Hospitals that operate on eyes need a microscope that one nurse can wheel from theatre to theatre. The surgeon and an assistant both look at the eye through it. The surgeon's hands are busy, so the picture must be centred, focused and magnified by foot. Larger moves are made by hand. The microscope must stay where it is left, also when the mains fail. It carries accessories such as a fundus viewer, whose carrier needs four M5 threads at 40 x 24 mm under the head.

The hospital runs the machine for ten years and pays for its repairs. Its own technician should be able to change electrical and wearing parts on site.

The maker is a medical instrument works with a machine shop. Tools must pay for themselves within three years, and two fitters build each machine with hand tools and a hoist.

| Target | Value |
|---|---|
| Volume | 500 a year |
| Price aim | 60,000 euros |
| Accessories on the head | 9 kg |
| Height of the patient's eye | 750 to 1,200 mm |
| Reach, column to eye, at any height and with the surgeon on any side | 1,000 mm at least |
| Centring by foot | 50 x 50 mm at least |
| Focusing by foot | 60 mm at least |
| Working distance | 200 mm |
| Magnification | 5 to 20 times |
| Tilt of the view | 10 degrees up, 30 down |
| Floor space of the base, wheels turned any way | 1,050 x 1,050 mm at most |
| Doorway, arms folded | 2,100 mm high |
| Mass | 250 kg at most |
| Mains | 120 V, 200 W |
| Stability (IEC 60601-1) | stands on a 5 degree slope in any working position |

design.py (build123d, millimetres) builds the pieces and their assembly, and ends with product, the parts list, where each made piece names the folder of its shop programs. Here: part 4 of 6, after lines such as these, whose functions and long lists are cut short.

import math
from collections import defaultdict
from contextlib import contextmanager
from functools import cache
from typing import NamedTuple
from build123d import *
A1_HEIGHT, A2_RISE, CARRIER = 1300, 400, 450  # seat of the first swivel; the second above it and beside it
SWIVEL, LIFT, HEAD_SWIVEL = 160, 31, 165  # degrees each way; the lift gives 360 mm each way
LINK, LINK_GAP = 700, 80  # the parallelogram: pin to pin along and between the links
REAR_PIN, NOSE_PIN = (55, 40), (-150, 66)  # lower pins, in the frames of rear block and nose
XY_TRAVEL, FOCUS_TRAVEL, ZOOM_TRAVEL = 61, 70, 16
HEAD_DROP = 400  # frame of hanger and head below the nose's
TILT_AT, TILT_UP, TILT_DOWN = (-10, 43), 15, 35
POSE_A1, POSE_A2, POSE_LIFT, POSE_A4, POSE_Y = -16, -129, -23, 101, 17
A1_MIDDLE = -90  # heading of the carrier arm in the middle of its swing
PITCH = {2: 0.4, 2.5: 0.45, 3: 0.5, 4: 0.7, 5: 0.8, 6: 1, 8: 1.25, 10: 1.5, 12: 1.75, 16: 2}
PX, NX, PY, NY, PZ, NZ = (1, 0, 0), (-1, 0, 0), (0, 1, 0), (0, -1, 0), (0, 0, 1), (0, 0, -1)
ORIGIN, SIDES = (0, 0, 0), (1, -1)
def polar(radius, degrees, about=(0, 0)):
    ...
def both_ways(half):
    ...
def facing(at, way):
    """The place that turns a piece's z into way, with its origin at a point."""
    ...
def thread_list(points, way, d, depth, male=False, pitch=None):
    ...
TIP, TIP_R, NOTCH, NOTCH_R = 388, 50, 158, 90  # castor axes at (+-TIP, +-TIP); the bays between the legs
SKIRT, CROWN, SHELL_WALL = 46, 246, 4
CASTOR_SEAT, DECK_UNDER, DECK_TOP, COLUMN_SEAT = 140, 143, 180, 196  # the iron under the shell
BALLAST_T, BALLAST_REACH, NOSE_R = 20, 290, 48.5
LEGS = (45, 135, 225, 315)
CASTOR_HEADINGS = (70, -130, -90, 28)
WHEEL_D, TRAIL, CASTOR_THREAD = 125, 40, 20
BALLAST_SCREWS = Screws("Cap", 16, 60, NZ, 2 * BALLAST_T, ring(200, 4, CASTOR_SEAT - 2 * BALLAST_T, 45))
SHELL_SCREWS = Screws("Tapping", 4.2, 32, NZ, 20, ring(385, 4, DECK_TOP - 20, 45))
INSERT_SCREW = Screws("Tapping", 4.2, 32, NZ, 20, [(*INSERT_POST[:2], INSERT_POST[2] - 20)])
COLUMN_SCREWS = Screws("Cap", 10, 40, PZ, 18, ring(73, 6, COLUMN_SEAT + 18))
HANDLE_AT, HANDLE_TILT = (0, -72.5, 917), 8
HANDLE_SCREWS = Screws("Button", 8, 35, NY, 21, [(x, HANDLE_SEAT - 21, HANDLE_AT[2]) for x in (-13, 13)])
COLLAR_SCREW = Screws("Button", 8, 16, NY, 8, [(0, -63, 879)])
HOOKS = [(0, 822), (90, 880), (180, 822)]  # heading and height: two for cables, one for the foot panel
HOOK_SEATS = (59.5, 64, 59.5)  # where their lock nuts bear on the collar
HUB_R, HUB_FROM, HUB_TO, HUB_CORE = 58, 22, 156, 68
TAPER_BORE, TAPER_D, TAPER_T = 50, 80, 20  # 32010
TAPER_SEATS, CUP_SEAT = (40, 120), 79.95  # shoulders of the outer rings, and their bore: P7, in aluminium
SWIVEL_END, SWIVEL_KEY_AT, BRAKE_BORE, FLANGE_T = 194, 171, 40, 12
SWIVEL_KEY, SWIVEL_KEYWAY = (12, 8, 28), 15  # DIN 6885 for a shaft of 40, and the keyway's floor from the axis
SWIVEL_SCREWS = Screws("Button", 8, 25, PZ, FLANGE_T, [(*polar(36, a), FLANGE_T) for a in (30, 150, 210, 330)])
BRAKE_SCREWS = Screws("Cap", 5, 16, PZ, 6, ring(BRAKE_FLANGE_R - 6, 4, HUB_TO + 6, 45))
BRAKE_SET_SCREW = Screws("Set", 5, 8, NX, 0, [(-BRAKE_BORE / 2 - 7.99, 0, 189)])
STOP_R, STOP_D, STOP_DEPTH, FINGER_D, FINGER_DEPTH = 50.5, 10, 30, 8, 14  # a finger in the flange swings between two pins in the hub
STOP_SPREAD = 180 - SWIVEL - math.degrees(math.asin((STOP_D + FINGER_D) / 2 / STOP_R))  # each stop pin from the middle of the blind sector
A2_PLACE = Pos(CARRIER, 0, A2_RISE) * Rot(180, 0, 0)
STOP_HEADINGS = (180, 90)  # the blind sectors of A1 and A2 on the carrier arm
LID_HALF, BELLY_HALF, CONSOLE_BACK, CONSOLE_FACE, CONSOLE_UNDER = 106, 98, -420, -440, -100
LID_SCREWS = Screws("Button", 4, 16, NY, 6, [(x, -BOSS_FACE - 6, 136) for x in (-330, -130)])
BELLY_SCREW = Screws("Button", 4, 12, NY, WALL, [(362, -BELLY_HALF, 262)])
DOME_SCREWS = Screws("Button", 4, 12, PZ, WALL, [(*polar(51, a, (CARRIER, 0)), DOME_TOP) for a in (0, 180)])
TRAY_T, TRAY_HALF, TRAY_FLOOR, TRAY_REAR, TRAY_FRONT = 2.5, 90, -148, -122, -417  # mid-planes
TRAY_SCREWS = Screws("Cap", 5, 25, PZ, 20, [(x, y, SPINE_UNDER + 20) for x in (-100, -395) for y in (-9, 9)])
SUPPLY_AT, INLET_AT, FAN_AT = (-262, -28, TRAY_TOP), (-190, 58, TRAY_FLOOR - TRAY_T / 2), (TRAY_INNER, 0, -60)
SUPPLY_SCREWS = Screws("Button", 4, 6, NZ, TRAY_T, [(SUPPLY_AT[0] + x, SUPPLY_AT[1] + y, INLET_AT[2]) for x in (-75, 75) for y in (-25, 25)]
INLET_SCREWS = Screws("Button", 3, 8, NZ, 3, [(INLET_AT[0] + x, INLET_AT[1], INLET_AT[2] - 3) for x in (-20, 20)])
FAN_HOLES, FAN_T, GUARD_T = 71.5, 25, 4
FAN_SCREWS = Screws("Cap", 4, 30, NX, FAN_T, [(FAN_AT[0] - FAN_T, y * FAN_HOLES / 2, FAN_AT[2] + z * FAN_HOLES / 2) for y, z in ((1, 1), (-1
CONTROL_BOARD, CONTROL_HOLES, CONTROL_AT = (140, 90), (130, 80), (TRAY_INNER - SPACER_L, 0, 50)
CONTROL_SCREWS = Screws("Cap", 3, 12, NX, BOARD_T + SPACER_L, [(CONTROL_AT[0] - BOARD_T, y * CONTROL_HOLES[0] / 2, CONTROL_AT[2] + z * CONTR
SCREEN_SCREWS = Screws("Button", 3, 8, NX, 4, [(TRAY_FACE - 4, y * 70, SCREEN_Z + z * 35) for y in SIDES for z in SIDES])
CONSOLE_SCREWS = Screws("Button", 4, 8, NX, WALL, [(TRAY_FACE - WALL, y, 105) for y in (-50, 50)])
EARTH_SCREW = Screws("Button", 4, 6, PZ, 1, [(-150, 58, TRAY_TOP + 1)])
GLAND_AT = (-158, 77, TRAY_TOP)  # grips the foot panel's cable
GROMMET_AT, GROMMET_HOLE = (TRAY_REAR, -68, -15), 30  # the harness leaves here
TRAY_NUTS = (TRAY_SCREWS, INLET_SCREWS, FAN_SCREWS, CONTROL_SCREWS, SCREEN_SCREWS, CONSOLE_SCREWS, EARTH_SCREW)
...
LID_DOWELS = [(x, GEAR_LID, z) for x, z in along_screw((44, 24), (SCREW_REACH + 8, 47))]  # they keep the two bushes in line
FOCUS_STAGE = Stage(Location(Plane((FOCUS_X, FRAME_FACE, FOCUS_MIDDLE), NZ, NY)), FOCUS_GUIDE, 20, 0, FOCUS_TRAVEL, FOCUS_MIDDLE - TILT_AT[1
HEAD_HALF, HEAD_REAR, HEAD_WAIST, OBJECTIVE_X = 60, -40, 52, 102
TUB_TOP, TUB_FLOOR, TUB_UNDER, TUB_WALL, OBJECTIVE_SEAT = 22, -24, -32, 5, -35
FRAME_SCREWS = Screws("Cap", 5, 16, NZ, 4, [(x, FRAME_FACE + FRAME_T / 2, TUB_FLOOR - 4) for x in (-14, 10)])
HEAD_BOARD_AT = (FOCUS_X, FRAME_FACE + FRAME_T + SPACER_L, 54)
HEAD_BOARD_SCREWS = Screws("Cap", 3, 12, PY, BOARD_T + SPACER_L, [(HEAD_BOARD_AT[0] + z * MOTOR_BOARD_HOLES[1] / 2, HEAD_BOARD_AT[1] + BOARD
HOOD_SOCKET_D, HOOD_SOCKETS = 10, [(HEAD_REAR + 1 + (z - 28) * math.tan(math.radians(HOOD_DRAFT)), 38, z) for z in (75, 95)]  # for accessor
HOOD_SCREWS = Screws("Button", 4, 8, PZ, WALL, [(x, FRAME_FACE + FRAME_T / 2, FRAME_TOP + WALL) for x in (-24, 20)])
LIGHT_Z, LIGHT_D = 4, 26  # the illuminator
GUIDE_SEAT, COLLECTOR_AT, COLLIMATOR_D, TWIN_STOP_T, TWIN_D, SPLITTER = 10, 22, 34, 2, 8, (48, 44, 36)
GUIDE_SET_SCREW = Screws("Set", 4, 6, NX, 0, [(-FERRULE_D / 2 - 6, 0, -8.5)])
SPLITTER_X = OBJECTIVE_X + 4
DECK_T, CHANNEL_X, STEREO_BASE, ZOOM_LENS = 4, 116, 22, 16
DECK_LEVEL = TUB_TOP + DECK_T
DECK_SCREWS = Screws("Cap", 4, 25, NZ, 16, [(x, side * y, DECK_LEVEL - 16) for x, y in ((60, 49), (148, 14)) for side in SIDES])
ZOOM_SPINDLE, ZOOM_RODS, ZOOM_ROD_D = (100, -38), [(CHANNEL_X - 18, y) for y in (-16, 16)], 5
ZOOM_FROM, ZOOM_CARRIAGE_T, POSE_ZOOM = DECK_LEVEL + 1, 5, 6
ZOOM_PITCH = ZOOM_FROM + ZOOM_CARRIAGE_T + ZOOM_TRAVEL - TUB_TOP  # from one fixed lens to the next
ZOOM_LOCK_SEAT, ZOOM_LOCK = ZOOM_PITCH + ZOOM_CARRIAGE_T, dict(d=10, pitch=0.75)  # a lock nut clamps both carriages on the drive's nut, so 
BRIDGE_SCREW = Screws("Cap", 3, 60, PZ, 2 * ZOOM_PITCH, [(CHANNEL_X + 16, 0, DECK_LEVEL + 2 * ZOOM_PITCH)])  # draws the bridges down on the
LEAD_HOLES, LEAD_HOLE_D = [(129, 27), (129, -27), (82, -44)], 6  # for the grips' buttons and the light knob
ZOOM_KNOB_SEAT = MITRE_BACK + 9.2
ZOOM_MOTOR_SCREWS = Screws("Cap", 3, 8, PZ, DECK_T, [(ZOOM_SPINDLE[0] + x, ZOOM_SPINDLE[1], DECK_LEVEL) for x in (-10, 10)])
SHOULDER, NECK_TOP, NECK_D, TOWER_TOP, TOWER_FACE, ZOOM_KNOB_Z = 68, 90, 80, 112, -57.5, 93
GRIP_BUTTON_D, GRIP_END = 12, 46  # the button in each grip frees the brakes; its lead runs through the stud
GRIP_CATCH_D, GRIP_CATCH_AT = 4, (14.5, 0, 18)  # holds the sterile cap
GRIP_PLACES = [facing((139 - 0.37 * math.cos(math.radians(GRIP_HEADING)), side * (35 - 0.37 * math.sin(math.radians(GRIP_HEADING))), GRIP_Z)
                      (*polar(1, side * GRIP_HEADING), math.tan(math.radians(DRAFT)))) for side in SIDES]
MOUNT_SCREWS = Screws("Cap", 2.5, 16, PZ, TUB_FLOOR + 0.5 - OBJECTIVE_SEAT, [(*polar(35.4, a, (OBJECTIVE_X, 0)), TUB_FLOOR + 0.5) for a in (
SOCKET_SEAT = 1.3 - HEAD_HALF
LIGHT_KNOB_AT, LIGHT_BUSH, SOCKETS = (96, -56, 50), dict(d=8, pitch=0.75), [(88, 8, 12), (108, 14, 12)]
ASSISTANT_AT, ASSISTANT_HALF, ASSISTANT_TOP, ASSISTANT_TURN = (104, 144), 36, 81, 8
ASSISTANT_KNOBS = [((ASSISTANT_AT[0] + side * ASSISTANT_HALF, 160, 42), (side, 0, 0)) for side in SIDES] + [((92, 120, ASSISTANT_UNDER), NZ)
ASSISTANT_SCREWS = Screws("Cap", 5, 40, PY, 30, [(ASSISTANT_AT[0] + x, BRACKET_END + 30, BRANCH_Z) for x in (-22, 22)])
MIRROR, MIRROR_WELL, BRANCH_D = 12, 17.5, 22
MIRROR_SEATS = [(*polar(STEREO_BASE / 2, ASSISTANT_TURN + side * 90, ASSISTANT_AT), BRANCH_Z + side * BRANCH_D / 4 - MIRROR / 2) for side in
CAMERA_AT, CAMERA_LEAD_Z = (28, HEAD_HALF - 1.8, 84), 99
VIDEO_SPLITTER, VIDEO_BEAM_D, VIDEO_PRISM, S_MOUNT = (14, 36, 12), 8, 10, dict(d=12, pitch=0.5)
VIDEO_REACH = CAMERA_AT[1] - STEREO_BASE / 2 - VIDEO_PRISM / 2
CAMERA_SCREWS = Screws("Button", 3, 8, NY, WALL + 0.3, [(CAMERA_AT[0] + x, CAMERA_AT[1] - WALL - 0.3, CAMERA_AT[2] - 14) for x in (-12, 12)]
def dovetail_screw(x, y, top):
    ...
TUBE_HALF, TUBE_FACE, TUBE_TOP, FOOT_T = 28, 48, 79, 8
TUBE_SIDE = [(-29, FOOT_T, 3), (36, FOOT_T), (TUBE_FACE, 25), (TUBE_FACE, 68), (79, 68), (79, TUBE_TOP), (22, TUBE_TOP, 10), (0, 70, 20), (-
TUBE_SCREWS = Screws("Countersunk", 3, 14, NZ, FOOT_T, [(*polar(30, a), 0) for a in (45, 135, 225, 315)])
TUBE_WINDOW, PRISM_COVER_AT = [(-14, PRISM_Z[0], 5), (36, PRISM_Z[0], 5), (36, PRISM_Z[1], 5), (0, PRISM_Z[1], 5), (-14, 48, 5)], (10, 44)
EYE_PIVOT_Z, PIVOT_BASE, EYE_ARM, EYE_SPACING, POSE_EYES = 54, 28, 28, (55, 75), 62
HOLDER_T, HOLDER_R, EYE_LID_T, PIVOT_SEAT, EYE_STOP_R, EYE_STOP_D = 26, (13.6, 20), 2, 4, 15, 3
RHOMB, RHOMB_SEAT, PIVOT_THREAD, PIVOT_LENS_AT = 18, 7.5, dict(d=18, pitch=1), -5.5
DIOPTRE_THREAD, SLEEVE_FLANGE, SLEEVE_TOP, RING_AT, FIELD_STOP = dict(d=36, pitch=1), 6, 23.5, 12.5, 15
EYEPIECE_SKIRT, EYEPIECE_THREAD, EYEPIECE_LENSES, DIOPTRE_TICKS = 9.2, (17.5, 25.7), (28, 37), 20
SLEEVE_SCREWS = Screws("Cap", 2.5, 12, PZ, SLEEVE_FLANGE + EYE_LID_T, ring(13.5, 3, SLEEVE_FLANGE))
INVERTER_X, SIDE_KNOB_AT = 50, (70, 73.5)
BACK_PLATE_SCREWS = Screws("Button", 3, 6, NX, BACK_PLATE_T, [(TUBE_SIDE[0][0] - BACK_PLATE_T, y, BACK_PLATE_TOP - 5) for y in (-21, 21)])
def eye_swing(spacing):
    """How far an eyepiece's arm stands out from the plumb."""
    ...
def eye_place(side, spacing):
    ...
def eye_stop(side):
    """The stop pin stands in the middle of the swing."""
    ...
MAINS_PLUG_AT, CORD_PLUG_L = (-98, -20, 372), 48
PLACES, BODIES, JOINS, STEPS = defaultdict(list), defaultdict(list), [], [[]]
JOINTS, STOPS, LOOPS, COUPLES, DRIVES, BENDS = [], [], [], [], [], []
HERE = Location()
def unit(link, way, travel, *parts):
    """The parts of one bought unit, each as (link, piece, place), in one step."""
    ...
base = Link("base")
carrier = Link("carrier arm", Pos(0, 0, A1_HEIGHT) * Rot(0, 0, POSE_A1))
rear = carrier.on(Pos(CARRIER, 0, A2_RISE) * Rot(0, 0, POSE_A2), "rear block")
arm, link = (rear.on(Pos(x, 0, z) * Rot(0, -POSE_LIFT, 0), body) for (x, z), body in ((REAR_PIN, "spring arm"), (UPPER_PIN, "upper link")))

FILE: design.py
nose = arm.on(Pos(LINK, 0, 0) * Rot(0, POSE_LIFT, 0) * Pos(-NOSE_PIN[0], 0, -NOSE_PIN[1]), "nose")
xy = nose.on(Rot(0, 0, POSE_A4), "XY unit")
x_slide, hanger = xy.on(body="X slide"), xy.on(Pos(0, POSE_Y, -HEAD_DROP), "hanger")
tilt, head = hanger.on(body="tilt"), hanger.on(body="head")
mains_plug = base.on(Pos(MAINS_PLUG_AT), "mains plug")
LEVEL = POSE_LIFT  # the lift's value with the arm level; it counts downward
RAISED = {"lift": LEVEL - LIFT}


def fit_base():
    body = base.fit("Base body")
    for k in (1, 2):
        base.fit("Ballast plate", NZ, 60, Pos(0, 0, CASTOR_SEAT - k * BALLAST_T))
    base.screw(BALLAST_SCREWS)
    for k, (leg, heading) in enumerate(zip(LEGS, CASTOR_HEADINGS), 1):
        stem = base.on(Pos(*polar(TIP * math.sqrt(2), leg)) * Rot(0, 0, heading))
        fork, wheels = stem.on(body=f"castor {k}"), stem.on(body=f"wheels {k}")
        unit(base, NZ, 80, (stem, "Castor stem", HERE), (fork, "Castor housing", HERE), (fork, "Castor pedal", HERE), (wheels, "Castor wheels", HERE),
             *((wheels, "Castor cap", facing((TRAIL, side * 34, WHEEL_D / 2), (0, side, 0))) for side in SIDES))
        fork.joint(f"castor {k}", "hinge", base, PZ)
        wheels.joint(f"wheels {k}", "hinge", fork, PY, (TRAIL, 0, WHEEL_D / 2))
    with base.group("column", PZ, 60):
        column = base.fit("Column")
        base.fit("Foot flange", NZ, 40, Pos(0, 0, COLUMN_SEAT), (column, "weld"))
        base.fit("Head flange", PZ, 40, Pos(0, 0, A1_HEIGHT), (column, "weld"))
    base.screw(COLUMN_SCREWS)
    with base.group("shell", PZ, A1_HEIGHT):
        shell = base.fit("Base shell")
        for leg in LEGS:
            base.fit("Bumper", (*polar(1, leg), 0), 230, Rot(0, 0, leg - 45), (shell, "glue"))
    base.screw(SHELL_SCREWS)
    base.fit("Base insert", PZ, A1_HEIGHT)
    base.screw(INSERT_SCREW)
    base.fit("Foot cover", PZ, A1_HEIGHT, Pos(0, 0, CROWN + 0.05), (shell, "rests"))
    base.fit("Collar", PZ, 520)
    base.screw(COLLAR_SCREW)
    hooks = []
    for (heading, z), seat in zip(HOOKS, HOOK_SEATS):
        hook = base.on(Pos(0, 0, z) * Rot(0, 0, heading))
        with hook.group(f"hook at {heading} degrees", PX, 60):
            hooks.append(hook.fit("Hook"))
            hook.fit("Hook nut", NX, 30, facing((seat, 0, 0), PX))
    with base.group("handle", path=[[0, -40, 0], [0, 0, 500]]):
        handle = base.fit("Handle", place=Pos(HANDLE_AT) * Rot(HANDLE_TILT, 0, 0))
        base.fit("Handle block", NY, 40, join=(handle, "weld"))
    base.screw(HANDLE_SCREWS)
    panel = base.copy("Foot panel")
    slope = Plane((0, 112, 415), NX, (0, 390, -50))
    mats = [base.copy("Foot panel sole"), base.copy("Foot panel keys", Location(slope))]
    base.step([panel, *mats], PY, 100, path=[[0, 0, 28], [0, 120, 0]])
    mains_plug.fit("Mains plug", NX, 100)
    mains_plug.joint("mains plug", "ball", base, PZ, span=(-10, 10), slack=True)  # it dangles on its cord
    JOINS.extend([[panel, hooks[1], "rests"], *([mat, panel, "glue"] for mat in mats)])  # its maker bonds the mats on


def swivel_shaft(shaft, screws):
    """The near cone goes on before the beam does, so that nothing is pressed through rollers."""
    name = shaft.fit("Swivel shaft", PZ, 60)
    shaft.screw(screws)
    shaft.fit("Taper inner ring", PZ, 190, NEAR_BEARING, (name, "press"))
    return name, shaft.dowel(FINGER_D, 24, (0, 45 - FINGER_DEPTH, FLANGE_T / 2), PY, name)


NEAR_BEARING, FAR_BEARING = Pos(0, 0, TAPER_SEATS[0]) * Rot(180, 0, 0), Pos(0, 0, TAPER_SEATS[1])


def close_swivel(shaft, hub, name):
    """The far cone, the nut and the brake; gives the pair that holds."""
    shaft.fit("Taper inner ring", PZ, 90, FAR_BEARING)
    shaft.fit("Swivel nut", PZ, 90, Pos(0, 0, TAPER_SEATS[1] + TAPER_T))
    shaft.fit("Swivel key", PX, 120, Pos(SWIVEL_KEYWAY, 0, SWIVEL_KEY_AT), (name, "press"), path=[[6 * v for v in shaft.to(PX)], [60 * v for v in shaft.to(PZ)]])
    pair = unit(shaft, PZ, 70, (hub, "Swivel brake magnet", HERE), (shaft, "Swivel brake armature", HERE))
    hub.screw(BRAKE_SCREWS)
    shaft.screw(BRAKE_SET_SCREW, 12)
    return pair


def fit_board(link, piece, place, screws):
    for at in screws.points(screws.grip):
        link.fit("Board spacer", screws.way, 20, facing(at, screws.way))
    link.fit(piece, screws.way, 20, place)
    link.screw(screws, 30)


def fit_tray():
    tray = carrier.fit("Tray")
    for screws in TRAY_NUTS:
        carrier.clinch(screws, TRAY_T, tray)
    carrier.fit("Grommet", PX, 20, facing(GROMMET_AT, PX), (tray, "snap"))
    carrier.fit("Power supply", NY, 200, Pos(SUPPLY_AT))
    carrier.screw(SUPPLY_SCREWS)
    carrier.fit("Mains inlet", NZ, 60, Pos(INLET_AT))
    carrier.screw(INLET_SCREWS)
    carrier.fit("Earth lug", PY, 60, Pos(EARTH_SCREW.points(1)[0]) * Rot(0, 0, -90))
    carrier.screw(EARTH_SCREW, 20)
    carrier.fit("Cable gland", PZ, 40, Pos(GLAND_AT))
    carrier.fit("Thin nut", NZ, 20, Pos(GLAND_AT) * facing((0, 0, -TRAY_T), NZ))
    carrier.fit("Fan", PY, 160, facing(FAN_AT, NX))
    carrier.screw(FAN_SCREWS, 40)
    fit_board(carrier, "Control board", facing(CONTROL_AT, NX), CONTROL_SCREWS)
    carrier.on(SWITCH_PLACE).fit("Mains switch", PZ, 40, join=(tray, "snap"))
    carrier.on(RELEASE_PLACE).fit("Release button", PZ, 40, join=(tray, "snap"))
    carrier.fit("Touch screen", NX, 40)
    carrier.screw(SCREEN_SCREWS)


def mitre_gear(link, way=NZ, travel=20, **more):
    with link.group(f"mitre gear of the {link.body}", way, travel, **more):
        name = link.fit("Mitre gear")
        link.screw(GEAR_SET_SCREW, 20)
    return name


def knob(link, piece, z):
    seat = link.on(Pos(0, 0, z))
    name = seat.fit(piece, PZ, 40)
    seat.screw(KNOB_SET_SCREW, 30)
    return name


def fit_spring_arm():
    block_name = rear.fit("Rear block")
    apex = (REAR_PIN[0], 0, REAR_PIN[1])
    screw, turner = rear.on(facing(apex, NZ), "balance screw"), rear.on(facing(apex, PY) * Rot(0, 0, 180 / MITRE_TEETH), "balance knob")
    anchor = rear.on(Pos(REAR_PIN[0], 0, ANCHOR_Z), "anchor")
    eye = (rear.frame.inverse() * link.frame * Pos(SPRING_EYE[0], 0, SPRING_EYE[1])).position
    slant = Rot(0, math.degrees(math.atan2(ANCHOR_Z - eye.Z, eye.X - REAR_PIN[0])), 0)
    piston, cylinder = anchor.on(slant, "gas spring rod"), rear.on(Pos(eye) * slant * Rot(0, 0, 180), "gas spring tube")
    for side in SIDES:
        rear.fit("Anchor strip", (0, side, 0), 30, Pos(REAR_PIN[0] - ANCHOR_FLAT - 0.05 - ANCHOR_STRIP[0] / 2, side * 22.8, (sum(ANCHOR_RANGE) - ANCHOR_STRIP[2]) / 2), (block_name, "glue"))
    rear.fit("Thrust washer", PZ, 140, Pos(REAR_PIN[0], 0, BLOCK_FLOOR - THRUST_WASHER[2]))
    wheel = mitre_gear(screw, NZ, 140)
    # The gas spring is fitted and changed empty, when it slides by hand; it is charged through its valve with the level lock in.
    unit(piston, PX, 80, (piston, "Gas spring rod", HERE), (cylinder, "Gas spring tube", HERE))
    nut = anchor.fit("Anchor nut", PY, 70, Location(Plane(ORIGIN, PZ, PY)))
    spindle_name = rear.on(Pos(REAR_PIN[0], 0, 0), screw.body).fit("Balance screw", PZ, 170)
    rear.fit("Thrust washer", NZ, 30, facing((REAR_PIN[0], 0, BALANCE_NUT_SEAT), NZ))
    rear.on(body=screw.body).fit("Stop nut", NZ, 30, facing((REAR_PIN[0], 0, BALANCE_NUT_SEAT - THRUST_WASHER[2] - 0.05), NZ))
    pinion = mitre_gear(turner, path=[rear.to((0, 2, 0)), rear.to((0, 0, 3)), rear.to((40, 0, 0))])
    with link.group("upper link", PZ, 130):
        bar = link.fit("Upper link")
        for x in (0, LINK):
            for side in SIDES:
                link.fit("Needle bearing", (0, side, 0), 30, facing((x, side * 3.5, 0), (0, side, 0)), (bar, "press"))
        for side in (link.on(Pos(sum(BLADE_X), 0, 0) * Rot(0, 0, 180)), link):
            blade = side.fit("Brake blade", PZ, 110)
            side.screw(BLADE_SCREWS)
    rear.dowel(PIN_D, 55, (UPPER_PIN[0], -27.5, UPPER_PIN[1]), PY, block_name)
    eye_pin = link.on(facing((SPRING_EYE[0], EYE_HALF, SPRING_EYE[1]), PY))
    eye_pin.fit("Eye pin", PZ, 27)
    eye_pin.fit("Eye clip", PY, 20, Pos(0, 0, -2 * EYE_HALF - 1.22) * Rot(0, 0, 90))
    with arm.group("spring arm", NZ, 200):
        casting = arm.fit("Spring arm")
        for x in (0, LINK):
            for side in SIDES:
                arm.fit("Needle bearing", (0, side, 0), 30, facing((x, side * 34, 0), (0, side, 0)), (casting, "press"))
        for side in SIDES:
            magnet = arm.fit("Lift brake", place=facing((BOSS_AT[0], side * BLADE_OUTER, BOSS_AT[1]), (0, side, 0)), path=[arm.to((0, -side * 22, 0)), arm.to((0, 0, 120))])
    with nose.group("nose", PX, 200):
        cup = nose.fit("Nose")
        for z, way in ((BEARING_SEATS[0] - BALL_BEARING[2], NZ), (BEARING_SEATS[1], PZ)):
            if way == PZ:
                xy.fit("Bearing spacer", PZ, 80)
            JOINS.append([unit(nose, way, 70, (nose, "Ball outer ring", Pos(0, 0, z)), (xy, "Ball inner ring", Pos(0, 0, z)))[0], cup, "press"])
        limit_knob = fit_lower_stop(cup)
    nose.dowel(PIN_D, 55, (NOSE_UPPER[0], -27.5, NOSE_UPPER[1]), PY, cup)
    stop = rear.dowel(LIFT_STOP_D, 80, (REAR_PIN[0] - LIFT_STOP_R, -40, REAR_PIN[1]), PY, block_name)
    for side in SIDES:
        way, seen = (0, side, 0), lambda screws: screws.mirrored() if side > 0 else screws
        for owner, (x, z) in ((rear, REAR_PIN), (nose, NOSE_PIN)):
            owner.fit("Stub", way, 60, facing((x, 0, z), way))
        boss = arm.on(facing((BOSS_AT[0], side * ARM_HALF, BOSS_AT[1]), way))
        boss.fit("Brake spring", PZ, 30, Pos(0, 0, BOSS_TOP - ARM_HALF - CAP_WALL - MAGNET_SPRING[2]))  # it keeps the lining on the blade, so that there is no air gap to close
        boss.fit("Boss cap", PZ, 40, Rot(0, 0, -side * BOSS_SCREW_ANGLE))
        arm.screw(seen(BOSS_SCREW))
        arm.fit("Release strip", way, 20, facing((sum(STRIP_X) / 2, side * ARM_HALF, sum(STRIP_Z) / 2), way), (casting, "glue"))
    arm.screw(BOND_SCREW.mirrored())
    turner.fit("Balance shaft", PZ, 100)
    with rear.group("lamp chassis", NY, 120):
        rear.clinch(LAMP_FAN_SCREWS, CHASSIS_T, rear.fit("Lamp chassis"))
    rear.screw(CHASSIS_SCREWS)
    rear.fit("Light source", PY, 120, Pos(LAMP_AT))
    rear.screw(LAMP_SCREWS)
    rear.on(Pos(LAMP_PORT)).fit("Guide ferrule", PX, 25, facing((-FERRULE_IN, 0, 0), PX))
    rear.screw(LAMP_SET_SCREW)
    rear.fit("Fan", NX, 40, facing(LAMP_FAN_AT, NX))
    rear.fit("Fan guard", NX, 40, facing(LAMP_FAN_AT, NX) * Pos(0, 0, FAN_T))
    rear.screw(LAMP_FAN_SCREWS)
    # The gas spring carries the weight; the two brakes hold what is out of balance, up to the whole rated load.
    arm.joint("lift", "hinge", rear, PY, span=(LEVEL - LIFT, LEVEL + LIFT), stop=[(stop, casting)] * 2, holds_by=[magnet, blade])
    link.joint("upper link", "hinge", rear, PY)
    nose.joint("nose", "hinge", arm, PY, (NOSE_PIN[0], 0, NOSE_PIN[1]))
    lead, reach = PITCH[8] / 360, [z - ANCHOR_Z for z in ANCHOR_RANGE]
    turner.joint("balance knob", "hinge", rear, PZ, span=(-reach[1] / lead, -reach[0] / lead))
    screw.joint("balance screw", "hinge", rear, PZ)
    anchor.joint("anchor", "slide", rear, PZ, span=reach, stop=[(nut, block_name)] * 2)
    piston.joint("gas spring swing", "hinge", anchor, PY)
    cylinder.joint("gas spring", "slide", piston, NX)
    COUPLES.append({"follows": "balance screw", "drive": "balance knob", "ratio": -1, "between": [wheel, pinion]})
    COUPLES.append({"follows": "anchor", "drive": "balance screw", "ratio": lead, "between": [nut, spindle_name]})
    return turner, limit_knob, cup


def fit_level_lock(seat):
    plunger = seat.on(body="level lock")
    pair = unit(seat, PZ, 30, (seat, "Plunger body", HERE), (plunger, "Plunger knob", HERE))
    plunger.joint("level lock", "slide", nose, NZ, span=(0, PLUNGER_STROKE), stop=[pair] * 2, holds_by=pair, after={"lift": LEVEL})


def fit_lower_stop(cup):
    """If the gas spring fails, the arm's horns land on the bar. At rest that is 4.7 kN at the most, through screw and plug into the casting.
    A fall brings far more: the oil damper that must take it up is still missing."""
    seat = nose.on(LIMIT_PLACE)
    bar, screw = seat.on(Pos(0, 0, LIMIT_RANGE[0]), "lower stop"), seat.on(facing(ORIGIN, NZ), "lower stop screw")
    turner, spun = seat.on(facing(ORIGIN, NY) * Rot(0, 0, 180 / MITRE_TEETH), "lower stop knob"), seat.on(body=screw.body)
    turner.on(body=nose.body).fit("Limit bush", PZ, 40, Pos(0, 0, MITRE_BACK + 0.1), (cup, "press"))
    pinion = mitre_gear(turner, path=[nose.to((-90, 0, 0))])
    turner.fit("Limit shaft", PZ, 110)
    nut = bar.fit("Limit bar", PY, 110)
    with spun.group("lower stop's screw", NZ, 130):
        spindle_name = spun.fit("Limit screw")
        wheel = mitre_gear(screw, PZ, 40)
    seat.fit("Limit plug", NZ, 60)
    spun.fit("Stop nut", NZ, 40, facing((0, 0, PLUG_END - 0.05), NZ))
    lead, travel, clear_of_it = PITCH[8] / 360, LIMIT_RANGE[1] - LIMIT_RANGE[0], {"lift": LEVEL - 5}
    turner.joint("lower stop knob", "hinge", nose, PZ, span=(-travel / lead, 0), after=clear_of_it)
    screw.joint("lower stop screw", "hinge", nose, PZ)
    bar.joint("lower stop", "slide", nose, PZ, span=(0, travel), stop=[(nut, cup)] * 2, after=clear_of_it)
    COUPLES.append({"follows": "lower stop screw", "drive": "lower stop knob", "ratio": -1, "between": [wheel, pinion]})
    COUPLES.append({"follows": "lower stop", "drive": "lower stop screw", "ratio": lead, "between": [nut, spindle_name]})
    return turner


def fit_stop_cone(seat):
    seat.fit("Cone washer", PZ, 20)
    seat.fit("Stop cone", PZ, 20, Pos(0, 0, CONE_WASHER[2]))


def fit_arms():
    first = base.on(Pos(0, 0, A1_HEIGHT) * Rot(0, 0, 180))
    second = rear.on(Rot(180, 0, 0))
    hubs = [carrier, carrier.on(A2_PLACE)]
    shaft_1, finger_1 = swivel_shaft(first, SWIVEL_SCREWS)
    with carrier.group("carrier beam", PZ, 220):
        beam = carrier.fit("Carrier beam")
        pins = [[carrier.dowel(STOP_D, 50, (*polar(STOP_R, heading + side * STOP_SPREAD, (x, 0)), z), way, beam) for side in SIDES]
                for heading, x, z, way in zip(STOP_HEADINGS, (0, CARRIER), (HUB_FROM + STOP_DEPTH, A2_RISE - HUB_FROM - STOP_DEPTH), (NZ, PZ))]
        for shaft, hub in zip((first, second), hubs):
            for place, way in ((NEAR_BEARING, NZ), (FAR_BEARING, PZ)):
                shaft.on(body=hub.body).fit("Taper outer ring", way, 50, place, (beam, "press"))
    brake_1 = close_swivel(first, carrier, shaft_1)
    with carrier.group("tray", NZ, 60):
        fit_tray()
    carrier.screw(TRAY_SCREWS)
    dome = carrier.fit("Dome", PZ, 90)
    with rear.group("upper arm", PZ, 220):
        turner, limit_knob, cup = fit_spring_arm()
        shaft_2, finger_2 = swivel_shaft(second, SWIVEL_SCREWS)
    brake_2 = close_swivel(second, hubs[1], shaft_2)
    for side, name in zip(SIDES, ("left", "right")):
        seen = lambda screws: screws.mirrored() if side > 0 else screws
        carrier.fit(f"Belly {name}", path=[carrier.to((0, side * 108, 0)), [0, 0, -100], carrier.to((1100, 0, 0))])
        carrier.screw(seen(BELLY_SCREW), 20)
        with carrier.group(f"{name} lid", path=[carrier.to((0, side * 62, 0)), carrier.to((0, side * 50, -18)), [0, 0, -120], carrier.to((1100, 0, 0))], aside={dome: [0, 0, 6.5]}):
            lid = carrier.fit(f"Lid {name}")
            if side < 0:
                carrier.fit("Lid seal", PY, 20, join=(lid, "glue"))
        carrier.screw(seen(LID_SCREWS))
    for seat, side in zip(DOME_SCREWS.seats, SIDES):
        carrier.screw(DOME_SCREWS._replace(seats=[seat]), path=[[0, 0, 13], rear.to((0, side * 200, 0))])
    carrier.fit("Cord plug", NZ, 70, Pos(INLET_AT), ("Mains inlet-1", "press"))  # its spring contacts hold it
    front = carrier.fit("Console front", NX, 40)
    carrier.screw(CONSOLE_SCREWS)
    carrier.fit("Console glass", NX, 20, Location(Plane((CONSOLE_FACE, 0, 0), NY, NX)), (front, "glue"))
    link.fit("Arm cover", PZ, 140)
    for screws in CLIP_SCREWS:
        link.fit("Cable clip", PZ, 20, Pos(screws.points(CLIP_T)[0]))
        link.screw(screws)
    for side, name in zip(SIDES, ("left", "right")):
        seen = lambda screws: screws.mirrored() if side > 0 else screws
        rear.fit(f"Rear cover {name}", (0, side, 0), 100)
        rear.screw(seen(REAR_SCREWS))
        seat = nose.on(facing((PLUNGER_AT[0], side * (NOSE_HALF + PLATE_T), PLUNGER_AT[1]), (0, side, 0)))
        with nose.group(f"{name} nose plate", (0, side, 0), 60):
            nose.fit("Nose plate", place=Pos(0, (2 * NOSE_HALF + PLATE_T) * (side > 0), 0))
            (fit_level_lock if side > 0 else fit_stop_cone)(seat)
            seat.fit("Thin nut", NZ, 20, facing((0, 0, -PLATE_T), NZ))
        nose.screw(seen(PLATE_SCREWS))
    knob(turner, "Balance knob", BALANCE_KNOB_AT)
    knob(limit_knob, "Limit knob", LIMIT_KNOB_AT)
    carrier.joint("A1", "hinge", base, PZ, span=(A1_MIDDLE - SWIVEL - POSE_A1, A1_MIDDLE + SWIVEL - POSE_A1), stop=[(finger_1, pin) for pin in pins[0][::-1]], holds_by=brake_1, after=RAISED)
    rear.joint("A2", "hinge", carrier, PZ, span=(-SWIVEL - POSE_A2, SWIVEL - POSE_A2), stop=[(finger_2, pin) for pin in pins[1]], holds_by=brake_2, after=RAISED)
    return cup


def fit_stage(stage, fixed, moving, name, screw_piece, rated, turned_round=False):
    """Rails and drive of one axis. The plate that carries them is the joint's parent, unless it is the one that moves."""
    owner, rider, turner = fixed.on(stage.place), fixed.on(stage.place, moving.body), fixed.on(stage.place, f"{name} screw")
    guide, carriages = stage.guide, []
    seats, room = [stage.shift + x for x in guide.seats], guide.carriage / 2 + 5
    for y in both_ways(stage.rails)[::-1]:
        names = unit(owner, PZ, 30, (owner, f"{guide.name} rail", Pos(guide.middle, y, 0)), *((rider, f"{guide.name} carriage", Pos(x, y, 0)) for x in seats))
        carriages += zip(names[1:], seats)
    for k, x in enumerate(guide.middle + x for x in guide.holes):
        aside = {carriage: owner.to((x - seat - math.copysign(room, x - seat), 0, 0)) for carriage, seat in carriages if abs(x - seat) < room}
        fixed.screw(stage.rail_screws._replace(seats=stage.rail_screws.seats[2 * k:2 * k + 2]), 20, **({"aside": aside} if aside else {}))
    axis = (stage.foot, stage.drive, SLIDE_H / 2)
    motor, screw, nut = unit(owner, PZ, 30, (owner, "Drive motor", Pos(stage.foot, stage.drive, 0)), (turner, screw_piece, facing(axis, PX)), (rider, "Drive nut", Pos(stage.shift, stage.drive, 0)))
    fixed.screw(stage.foot_screws, 20)
    span = (-stage.travel / 2 - stage.shift, stage.travel / 2 - stage.shift)
    mover, parent, way = (owner, rider, NX) if turned_round else (rider, owner, PX)
    mover.joint(name, "slide", parent, way, span=span, stop=[(nut, motor), (nut, screw)])
    turner.joint(f"{name} screw", "hinge", owner, PX, axis)
    COUPLES.append({"follows": f"{name} screw", "drive": name, "ratio": -360 / PITCH[6], "between": [screw, nut], "unit": True})
    DRIVES.append({"joint": name, "by": [motor, screw], "rated": rated, "peak": 2 * rated, "speed": 3, "brake": False})


def fit_moving_plate(stage, fixed, moving, piece, place=HERE):
    rider = fixed.on(body=moving.body)
    name = rider.fit(piece, stage.carriage_screws.way, 30, place)
    rider.screw(stage.carriage_screws, 20)
    rider.screw(stage.nut_screws, 20)
    return name


DRIVE_FORCE = 220  # 10 W motor, 19:1, 0.13 N m on an M6 x 1 screw of 28% efficiency


def fit_xy_unit(cup):
    with xy.group("XY unit", NZ, 110):
        plate = xy.fit("XY top plate")
        shaft = xy.fit("Head shaft", NZ, 120)
        xy.screw(HEAD_SHAFT_SCREWS)
        pin = xy.dowel(HEAD_STOP_D, 20, (HEAD_STOP_R, 0, XY_TOP - XY_PLATE_T), PZ, plate)
        xy.fit("XY post", NZ, 30)
        xy.screw(POST_SCREW)
        fit_board(xy, "Motor board", facing(XY_BOARD_AT, NZ), XY_BOARD_SCREWS)
        fit_stage(X_STAGE, xy, x_slide, "X", "XY screw", DRIVE_FORCE)
        fit_moving_plate(X_STAGE, xy, x_slide, "XY middle plate")
        fit_stage(Y_STAGE, x_slide, hanger, "Y", "XY screw", DRIVE_FORCE)
        fit_moving_plate(Y_STAGE, x_slide, hanger, "XY bottom plate")
        xy.fit("Shaft spacer", PZ, 110, Pos(0, 0, XY_TOP))
        back = xy.fit("XY housing rear", NX, 130)
        xy.screw(HOUSING_REAR_SCREW)
        xy.screw(HOUSING_TOP_SCREWS[0])
        front = xy.fit("XY housing front", PX, 130)
        xy.screw(HOUSING_TOP_SCREWS[1])
        xy.fit("Centring button", PX, 20, facing((HOUSING_CENTRE + HOUSING_HALF, 0, BUTTON_Z), PX), (front, "snap"))
        JOINS.append([xy.fit("XY membrane", NZ, 20, join=(front, "glue")), back, "glue"])
    xy.fit("Drum key", place=Pos(10.6, 0, DRUM_KEY_AT), join=(shaft, "press"), path=[xy.to((3, 0, 0)), [0, 0, 50]])
    drum = xy.fit("Friction drum", PZ, 50)
    xy.fit("Head nut", PZ, 30, Pos(0, 0, DRUM_TO))
    nose.fit("Cup cap", PZ, 20)
    nose.screw(CUP_SCREWS)
    brake = nose.fit("Friction knob", PY, 40, facing((FRICTION_AT[0], FRICTION_TIP + FRICTION_STUD, FRICTION_AT[1]), PY))
    # The knob is drawn tight; eased, it leaves the swivel the drag that the surgeon wants.
    xy.joint("A4", "hinge", nose, PZ, span=(-HEAD_SWIVEL - POSE_A4, HEAD_SWIVEL - POSE_A4), stop=[(pin, cup)] * 2, holds_by=[brake, drum])


def lens(link, piece, at, into, way=PZ, travel=60):
    return link.fit(piece, way, travel, facing(at, way), (into, "glue"))


def lens_pair(link, piece, z, into):
    for side in SIDES:
        lens(link, piece, (CHANNEL_X, side * STEREO_BASE / 2, z), into)


def fit_lens_plate(link, title, piece, lenses, into):
    """A plate with its two lenses, aligned and bonded."""
    with link.group(title, PZ, 65):
        name = link.fit(piece)
        lens_pair(link, lenses, 1, name)
    JOINS.extend([name, other, "glue"] for other in into)
    return name


def fit_eyepiece(seat, name):
    turner, turn = seat.on(body=name), 360 / DIOPTRE_THREAD["pitch"]
    sleeve = seat.fit("Eyepiece sleeve", PZ, 20)
    seat.screw(SLEEVE_SCREWS)
    seal = seat.fit("Dioptre O-ring", PZ, 20, Pos(0, 0, RING_AT))
    with turner.group(f"{name} ring", PZ, 30):
        barrel = turner.fit("Eyepiece")
        for piece, z in zip(("Field lens", "Eye lens"), EYEPIECE_LENSES):
            lens(turner, piece, (0, 0, z), barrel)
    home, off = (SLEEVE_FLANGE - EYEPIECE_SKIRT) * turn, (SLEEVE_TOP - EYEPIECE_THREAD[0]) * turn
    turner.joint(name, "screw", seat, PZ, span=(home, off), pitch=DIOPTRE_THREAD["pitch"], comes_out=True, holds_by=[seal, barrel])
    STOPS.append({"joint": name, "at": home, "between": [barrel, sleeve]})

def fit_binocular(tube, name):
    with tube.group(f"{name} tube", PZ, 30):
        body = tube.fit("Tube body")
        for side in SIDES:
            lens(tube, "Tube lens", (0, side * STEREO_BASE / 2, FOOT_T + 6), body, NZ)
        tube.fit("Tube foot", NZ, 20)
        tube.screw(TUBE_SCREWS)
        tube.fit("Tube back plate", NX, 20)
        tube.screw(BACK_PLATE_SCREWS, 20)
        for side, hand in zip(SIDES, ("right", "left")):
            way = (0, side, 0)
            tube.fit("Roof prism", way, 40, Pos(0, side * (STEREO_BASE + PIVOT_BASE) / 4, 0), (body, "glue"))
            tube.fit("Prism cover", way, 40, facing((PRISM_COVER_AT[0], side * TUBE_HALF, PRISM_COVER_AT[1]), way), (body, "glue"))
            pin = tube.dowel(EYE_STOP_D, 8, tuple(Vector(eye_stop(side)) - Vector(5.5, 0, 0)), PX, body)
            pivot = tube.on(eye_place(side, POSE_EYES))
            eye = pivot.on(body=f"{name} {hand} eyepiece")
            holder = eye.fit("Eye holder", PZ, 40)
            seal = pivot.fit("Pivot O-ring", PZ, 40, Pos(0, 0, PIVOT_SEAT + 0.4))
            with pivot.group(f"{name} {hand} pivot", PZ, 40):
                lens(pivot, "Pivot lens", (0, 0, PIVOT_LENS_AT), pivot.fit("Eye pivot"))
            eye.fit("Rhomb prism", PZ, 40, Pos(0, 0, RHOMB_SEAT), (holder, "glue"))
            eye.fit("Eye lid", PZ, 20, Pos(0, 0, HOLDER_T))
            fit_eyepiece(eye.on(Pos(EYE_ARM, 0, HOLDER_T + EYE_LID_T)), f"{name} {hand} dioptre")
            eye.joint(eye.body, "hinge", tube, (0, 0, side), span=[eye_swing(s) - eye_swing(POSE_EYES) for s in EYE_SPACING], stop=[(pin, holder)] * 2, holds_by=[seal, holder])
            tube.fit("Side knob", way, 20, facing((SIDE_KNOB_AT[0], side * TUBE_HALF, SIDE_KNOB_AT[1]), way))  # fixed; the eyepieces are swung by hand
        tube.fit("Tube shield", PZ, 50, Location(Plane((TUBE_SIDE[5][0], 0, TUBE_TOP), PY, PX)), (body, "glue"))
        tube.fit("Inverter knob", PZ, 20, Pos(INVERTER_X, 0, TUBE_TOP))  # fixed; the inverter is left out


def fit_zoom():
    x, y = ZOOM_SPINDLE
    slider = head.on(Pos(0, 0, ZOOM_FROM + POSE_ZOOM), "zoom carriage")
    screw, turner = head.on(facing((x, y, ZOOM_KNOB_Z), NZ), "zoom screw"), head.on(facing((x, y, ZOOM_KNOB_Z), NY) * Rot(0, 0, 180 / MITRE_TEETH), "zoom knob")
    with head.group("zoom", PZ, 70):
        deck = head.fit("Zoom deck")
        for at in LEAD_HOLES:
            head.fit("Lead bush", PZ, 20, Pos(*at, DECK_LEVEL), (deck, "snap"))
        lens_pair(head, "Zoom end lens", TUB_TOP + 1, deck)
        splitter = head.fit("Beam splitter", NZ, 40, Pos(SPLITTER_X, 0, TUB_TOP - SPLITTER[2]), (deck, "glue"))
        inlet = head.on(facing((SPLITTER_X - SPLITTER[0] / 2, 0, LIGHT_Z), NX))
        lens(inlet, "Surround lens", ORIGIN, splitter)
        lens(inlet, "Collimator", (0, 0, TWIN_STOP_T), lens(inlet, "Twin stop", ORIGIN, splitter))
        motor, spindle_name, nut = unit(head, NZ, 90, (head, "Zoom motor", Pos(x, y, TUB_TOP)), (head.on(body=screw.body), "Zoom screw", Pos(x, y, TUB_TOP)), (slider, "Zoom nut", Pos(x, y, 0)))
        head.screw(ZOOM_MOTOR_SCREWS)
        rods = [head.dowel(ZOOM_ROD_D, 55, (*at, TUB_TOP), PZ, deck) for at in ZOOM_RODS]
        fit_lens_plate(slider, "lower carriage", "Zoom carriage", "Zoom moving lens", ())
        slider.fit("Zoom spacer", PZ, 60, Pos(x, y, ZOOM_CARRIAGE_T))
        sleeve = lambda z: head.fit("Bridge sleeve", PZ, 60, Pos(BRIDGE_SCREW.seats[0][0], 0, z))
        sleeve(DECK_LEVEL)
        fit_lens_plate(head.on(Pos(0, 0, TUB_TOP + ZOOM_PITCH)), "middle bridge", "Zoom bridge", "Zoom middle lens", rods)
        sleeve(DECK_LEVEL + ZOOM_PITCH)
        carriage = fit_lens_plate(slider.on(Pos(0, 0, ZOOM_PITCH)), "upper carriage", "Zoom carriage", "Zoom moving lens", ())
        slider.fit("Zoom lock nut", PZ, 60, Pos(x, y, ZOOM_LOCK_SEAT))
        bridge = fit_lens_plate(head.on(Pos(0, 0, TUB_TOP + 2 * ZOOM_PITCH)), "top bridge", "Zoom bridge", "Zoom end lens", rods)
        head.screw(BRIDGE_SCREW)
        head.fit("Video splitter", PZ, 30, Pos(CHANNEL_X, 0, CAMERA_AT[2] - VIDEO_SPLITTER[2] / 2), (bridge, "glue"))
        wheel = mitre_gear(screw)
    with head.group("zoom housing", PZ, 90):
        housing = head.fit("Zoom housing")
        turner.on(body=head.body).fit("Knob bush", PZ, 20, Pos(0, 0, MITRE_BACK + 0.1), (housing, "press"))
        pinion = mitre_gear(turner, path=[[0, 0, -90]])
        turner.fit("Zoom knob shaft", PZ, 40)
        knob(turner, "Zoom knob", ZOOM_KNOB_SEAT)
    head.screw(DECK_SCREWS)
    slider.joint("zoom", "slide", head, PZ, span=(-POSE_ZOOM, ZOOM_TRAVEL - POSE_ZOOM), stop=[(nut, motor), (carriage, bridge)])
    screw.joint("zoom screw", "hinge", head, PZ)
    turner.joint("zoom knob", "hinge", head, PZ)
    COUPLES.append({"follows": "zoom screw", "drive": "zoom", "ratio": 360 / PITCH[6], "between": [spindle_name, nut], "unit": True})
    COUPLES.append({"follows": "zoom knob", "drive": "zoom screw", "ratio": -1, "between": [pinion, wheel]})
    DRIVES.append({"joint": "zoom", "by": [motor, spindle_name], "rated": 40, "peak": 80, "speed": 4, "brake": False})


def fit_head():
    shaft = tilt.on(TILT_SHAFT_PLACE)
    tub = head.fit("Head base")
    with head.group("focus slide", PZ, 130):
        head.fit("Head frame")
        fit_stage(FOCUS_STAGE, head, tilt, "focus", "Focus screw", DRIVE_FORCE, turned_round=True)
        fit_moving_plate(FOCUS_STAGE, head, tilt, "Focus carrier")
        name = shaft.fit("Tilt shaft", NZ, 20)
        shaft.screw(TILT_FLANGE_SCREWS)
        shaft.fit("Lever key", PX, 20, Pos(4, 0, GEAR_PLANE), (name, "press"))
        fit_board(head, "Motor board", Location(Plane(HEAD_BOARD_AT, PZ, PY)), HEAD_BOARD_SCREWS)
    head.screw(FRAME_SCREWS)
    light = head.on(facing((HEAD_REAR + 1, 0, LIGHT_Z), PX))
    with light.group("illuminator", NZ, 130):
        barrel = light.fit("Illuminator tube", join=(tub, "glue"))
        lens(light, "Collector", (0, 0, COLLECTOR_AT), barrel)
    light.fit("Guide ferrule", NZ, 40, facing((0, 0, GUIDE_SEAT), NZ))
    light.screw(GUIDE_SET_SCREW, 20)
    objective = head.on(Pos(OBJECTIVE_X, 0, OBJECTIVE_SEAT))
    objective.fit("Mount ring", NZ, 20)
    head.screw(MOUNT_SCREWS)
    with head.group("objective", NZ, 20):
        cell = objective.fit("Objective cell", place=Pos(0, 0, -8))
        lens(objective, "Objective", (0, 0, -13), cell)
    for x, d, z in SOCKETS:
        head.fit(f"Socket {d}", NY, 20, facing((x, SOCKET_SEAT, z), NY))
    fit_zoom()
    with head.group("hood", PZ, 120):
        hood = head.fit("Hood")
        for at in HOOD_SOCKETS:
            head.fit("Hood socket", NX, 20, facing(at, NX), (hood, "snap"))
        camera = head.on(facing(CAMERA_AT, PY))
        with head.group("camera", PY, 70):
            barrel = camera.fit("Video tube")
            lens(camera, "Video lens", (0, 0, 3 - VIDEO_REACH), barrel)
            camera.fit("Video prism", NZ, 20, Pos(VIDEO_PRISM / 2, 0, -VIDEO_REACH) * Rot(0, 180, 0), (barrel, "glue"))
            camera.fit("Camera", PZ, 20)
        head.screw(CAMERA_SCREWS, 20)
    head.screw(HOOD_SCREWS)
    for place in GRIP_PLACES:
        with head.on(place).group(f"grip at {place.position.Y:.0f}", PZ, 20):
            grip = head.on(place)
            stub = grip.fit("Grip stub")
            grip.fit("Grip catch", PX, 20, facing(GRIP_CATCH_AT, PX), (stub, "glue"))
            lens(grip, "Grip button", (0, 0, GRIP_END), stub)  # it is pressed through the sterile cap
    bush = head.on(facing((LIGHT_KNOB_AT[0], TOWER_FACE - 2.2, LIGHT_KNOB_AT[2]), NY))
    turner = bush.on(body="light knob")
    turner.joint("light knob", "hinge", head, PZ, holds_by=unit(bush, PZ, 20, (bush, "Light encoder", HERE), (turner, "Light knob", HERE)))
    x, y = ASSISTANT_AT
    # The assistant sees 10.6 times, and focuses with the dioptre rings; the branch's own zoom is left out, and its knobs are fixed
    with head.group("assistant's body", PY, 20):
        body = head.fit("Assistant body")
        for seat in MIRROR_SEATS:
            head.fit("Assistant prism", PZ, 110, Pos(seat) * Rot(0, 0, -90) * Pos(-MIRROR / 2, 0, 0), (body, "glue"))
        for at, way in ASSISTANT_KNOBS:
            head.fit("Assistant knob", way, 20, facing(at, way))
    head.screw(ASSISTANT_SCREWS)
    for name, at, turn in (("surgeon's", (CHANNEL_X, 0, NECK_TOP), 0), ("assistant's", (x, y, ASSISTANT_TOP), ASSISTANT_TURN)):
        fit_binocular(head.on(Pos(at) * Rot(0, 0, turn)), name)
        head.screw(dovetail_screw(*at), 20)


def fit_hanger():
    screw, turner = hanger.on(SCREW_PLACE * facing(ORIGIN, PX), "tilt screw"), hanger.on(SCREW_PLACE * facing(ORIGIN, NY) * Rot(0, 0, 180 / MITRE_TEETH), "tilt knob")
    slider = hanger.on(SCREW_PLACE * facing((nut_place(0), 0, 0), PY), "tilt nut")
    shaft, bore = tilt.on(TILT_SHAFT_PLACE), hanger.on(TILT_SHAFT_PLACE)
    neck = hanger.fit("Hanger", NZ, 30)
    BENDS.extend(["XY membrane-1", name] for name in (neck, *hanger.screw(HANGER_SCREWS)))
    hanger.on(HATCH_SEAT).fit("Hanger cover", PZ, 10, join=(neck, "glue"))  # on adhesive tape, so that it peels off
    hanger.fit("Cover plug", NX, 20, facing(HEEL_PLUG_AT, NX), (neck, "press"))
    hanger.fit("Display", PX, 30)
    hanger.screw(LCD_SCREWS)
    hanger.fit("Display housing", PX, 60)
    hanger.screw(DISPLAY_SCREW)
    hanger.screw(DISPLAY_SCREW.mirrored())
    with hanger.group("tilt arm and head", NY, 60, path=[hanger.to((0, -12, 0)), [0, 0, -150]]):
        casting = hanger.fit("Tilt arm")
        hanger.dowel(8, 20, tuple(Vector(TILT_ARM_DOWEL) - Vector(0, 10, 0)), PY, casting)
        bore.fit("Tilt bush small", NZ, 20, Pos(0, 0, GEAR_FLOOR - 6), (casting, "press"))
        stop = hanger.dowel(TILT_STOP_D, 12, (TILT_AT[0], GEAR_FLOOR - 8, TILT_AT[1] + TILT_STOP_R), PY, casting)
        for x, y, z in [(x, GEAR_FLOOR, z) for x, z in along_screw(BLOCK_DOWEL)] + LID_DOWELS:
            hanger.dowel(GEAR_DOWEL_D, 12, (x, y - 6, z), PY, casting)
        pinion = mitre_gear(turner, NZ, 40)
        turner.fit("Tilt knob shaft", PZ, 40)
        knob(turner, "Tilt knob", TILT_KNOB_SEAT)
        with hanger.group("tilt drive", PY, 40):
            hanger.fit("Screw block", place=SCREW_PLACE)
            screw.on(body=hanger.body).fit("Tilt thrust washer", PZ, 20, Pos(0, 0, SCREW_BLOCK_X[1]))
            spindle_name = screw.fit("Tilt screw", PZ, 70)
            wheel = mitre_gear(screw)
            nut = slider.fit("Tilt nut", PX, 30)
            lever = shaft.fit("Tilt lever", PX, 30)
        hanger.screw(SCREW_BLOCK_SCREWS)
        lid = hanger.fit("Gear lid", PY, 20)
        hanger.screw(GEAR_LID_SCREWS)
        bore.fit("Tilt bush large", PZ, 20, Pos(0, 0, GEAR_LID), (lid, "press"))
        with hanger.group("head", PY, 60):
            fit_head()
        shaft.fit("Tilt washer", NZ, 20, Pos(0, 0, TILT_SHAFT[0][1] - 1.6))
        shaft.screw(TILT_END_SCREW)
        hanger.fit("Hub cap", NY, 20, facing((TILT_AT[0], TILT_OUTER + 1.5, TILT_AT[1]), NY), (casting, "press"))
    hanger.screw(TILT_ARM_SCREW)
    ends = (-TILT_DOWN, TILT_UP)
    turner.joint("tilt knob", "hinge", hanger, PZ, span=[knob_turn(end) for end in ends])
    screw.joint("tilt screw", "hinge", hanger, PZ)
    slider.joint("tilt nut", "slide", hanger, PX, span=[nut_place(end) - nut_place(0) for end in ends])
    shaft.joint("tilt", "hinge", hanger, NZ, span=ends, stop=[(lever, stop)] * 2)
    COUPLES.append({"follows": "tilt screw", "drive": "tilt knob", "ratio": -1, "between": [wheel, pinion]})
    COUPLES.append({"follows": "tilt nut", "drive": "tilt screw", "ratio": -PITCH[TILT_SCREW_D] / 360, "between": [nut, spindle_name]})
    LOOPS.append({"between": [tilt.body, slider.body], "type": "slot", "at": slider.at(*ORIGIN), "axis": slider.to(PZ), "along": shaft.to(NX)})


def build():
    fit_base()
    fit_xy_unit(fit_arms())
    fit_hanger()


def copies(piece, shape):
    return [place * shape for place in PLACES[piece]]


# ================================================================== pieces
WHITE, GREY, COLUMN_GREY, BASE_GREY, BLACK, ORANGE = "#e6e8e6", "#b4b6b4", "#a9aaa6", "#4a4f58", "#17181a", "#e2571e"
PLASTIC, LIGHT_ALLOY, CAST_ALLOY, STEEL, STAINLESS = "ABS V0", "aluminium 6061-T6", "aluminium A356", "mild steel S235", "stainless steel 303"


def made(material, finish, **more):
    return {"material": material, "finish": finish, **more}


def bought(name, material, finish, grams=None, **more):
    return {"bought": name, "material": material, "finish": finish, **({"grams": grams} if grams else {}), **more}


def plastic(colour, material=PLASTIC):
    return made(material, f"{colour} plastic")


def glass(name):
    return bought(name, "glass", "clear")


def along_z(d, z, pitch=None, male=True):
    return [{"male": male, "d": d, "pitch": pitch or PITCH[d], "from": [0, 0, z[0]], "to": [0, 0, z[1]]}]


def set_screw_thread(screws, radius):
    return thread_list([(radius, 0, screws.seats[0][2])], PX, screws.d, radius - SPINDLE_D / 2)


def carriage_threads(guide):
    return thread_list([(x, y, SLIDE_H) for x, y in guide.carriage_holes], PZ, 3, 4.5)


def control_knob(d, colour):
    return bought(f"fluted knob {d} mm, bore 6, with a brass bush and M4 set screw", "PA6", f"{colour} plastic", threads=set_screw_thread(KNOB_SET_SCREW, d / 2 - 1))


def knob_screw(d, thread, length, colour, tip=""):
    return bought(f"fluted knob {d} mm with stud M{thread} x {length}{tip}", "PA6", f"{colour} plastic", threads=along_z(thread, (0, -length)))
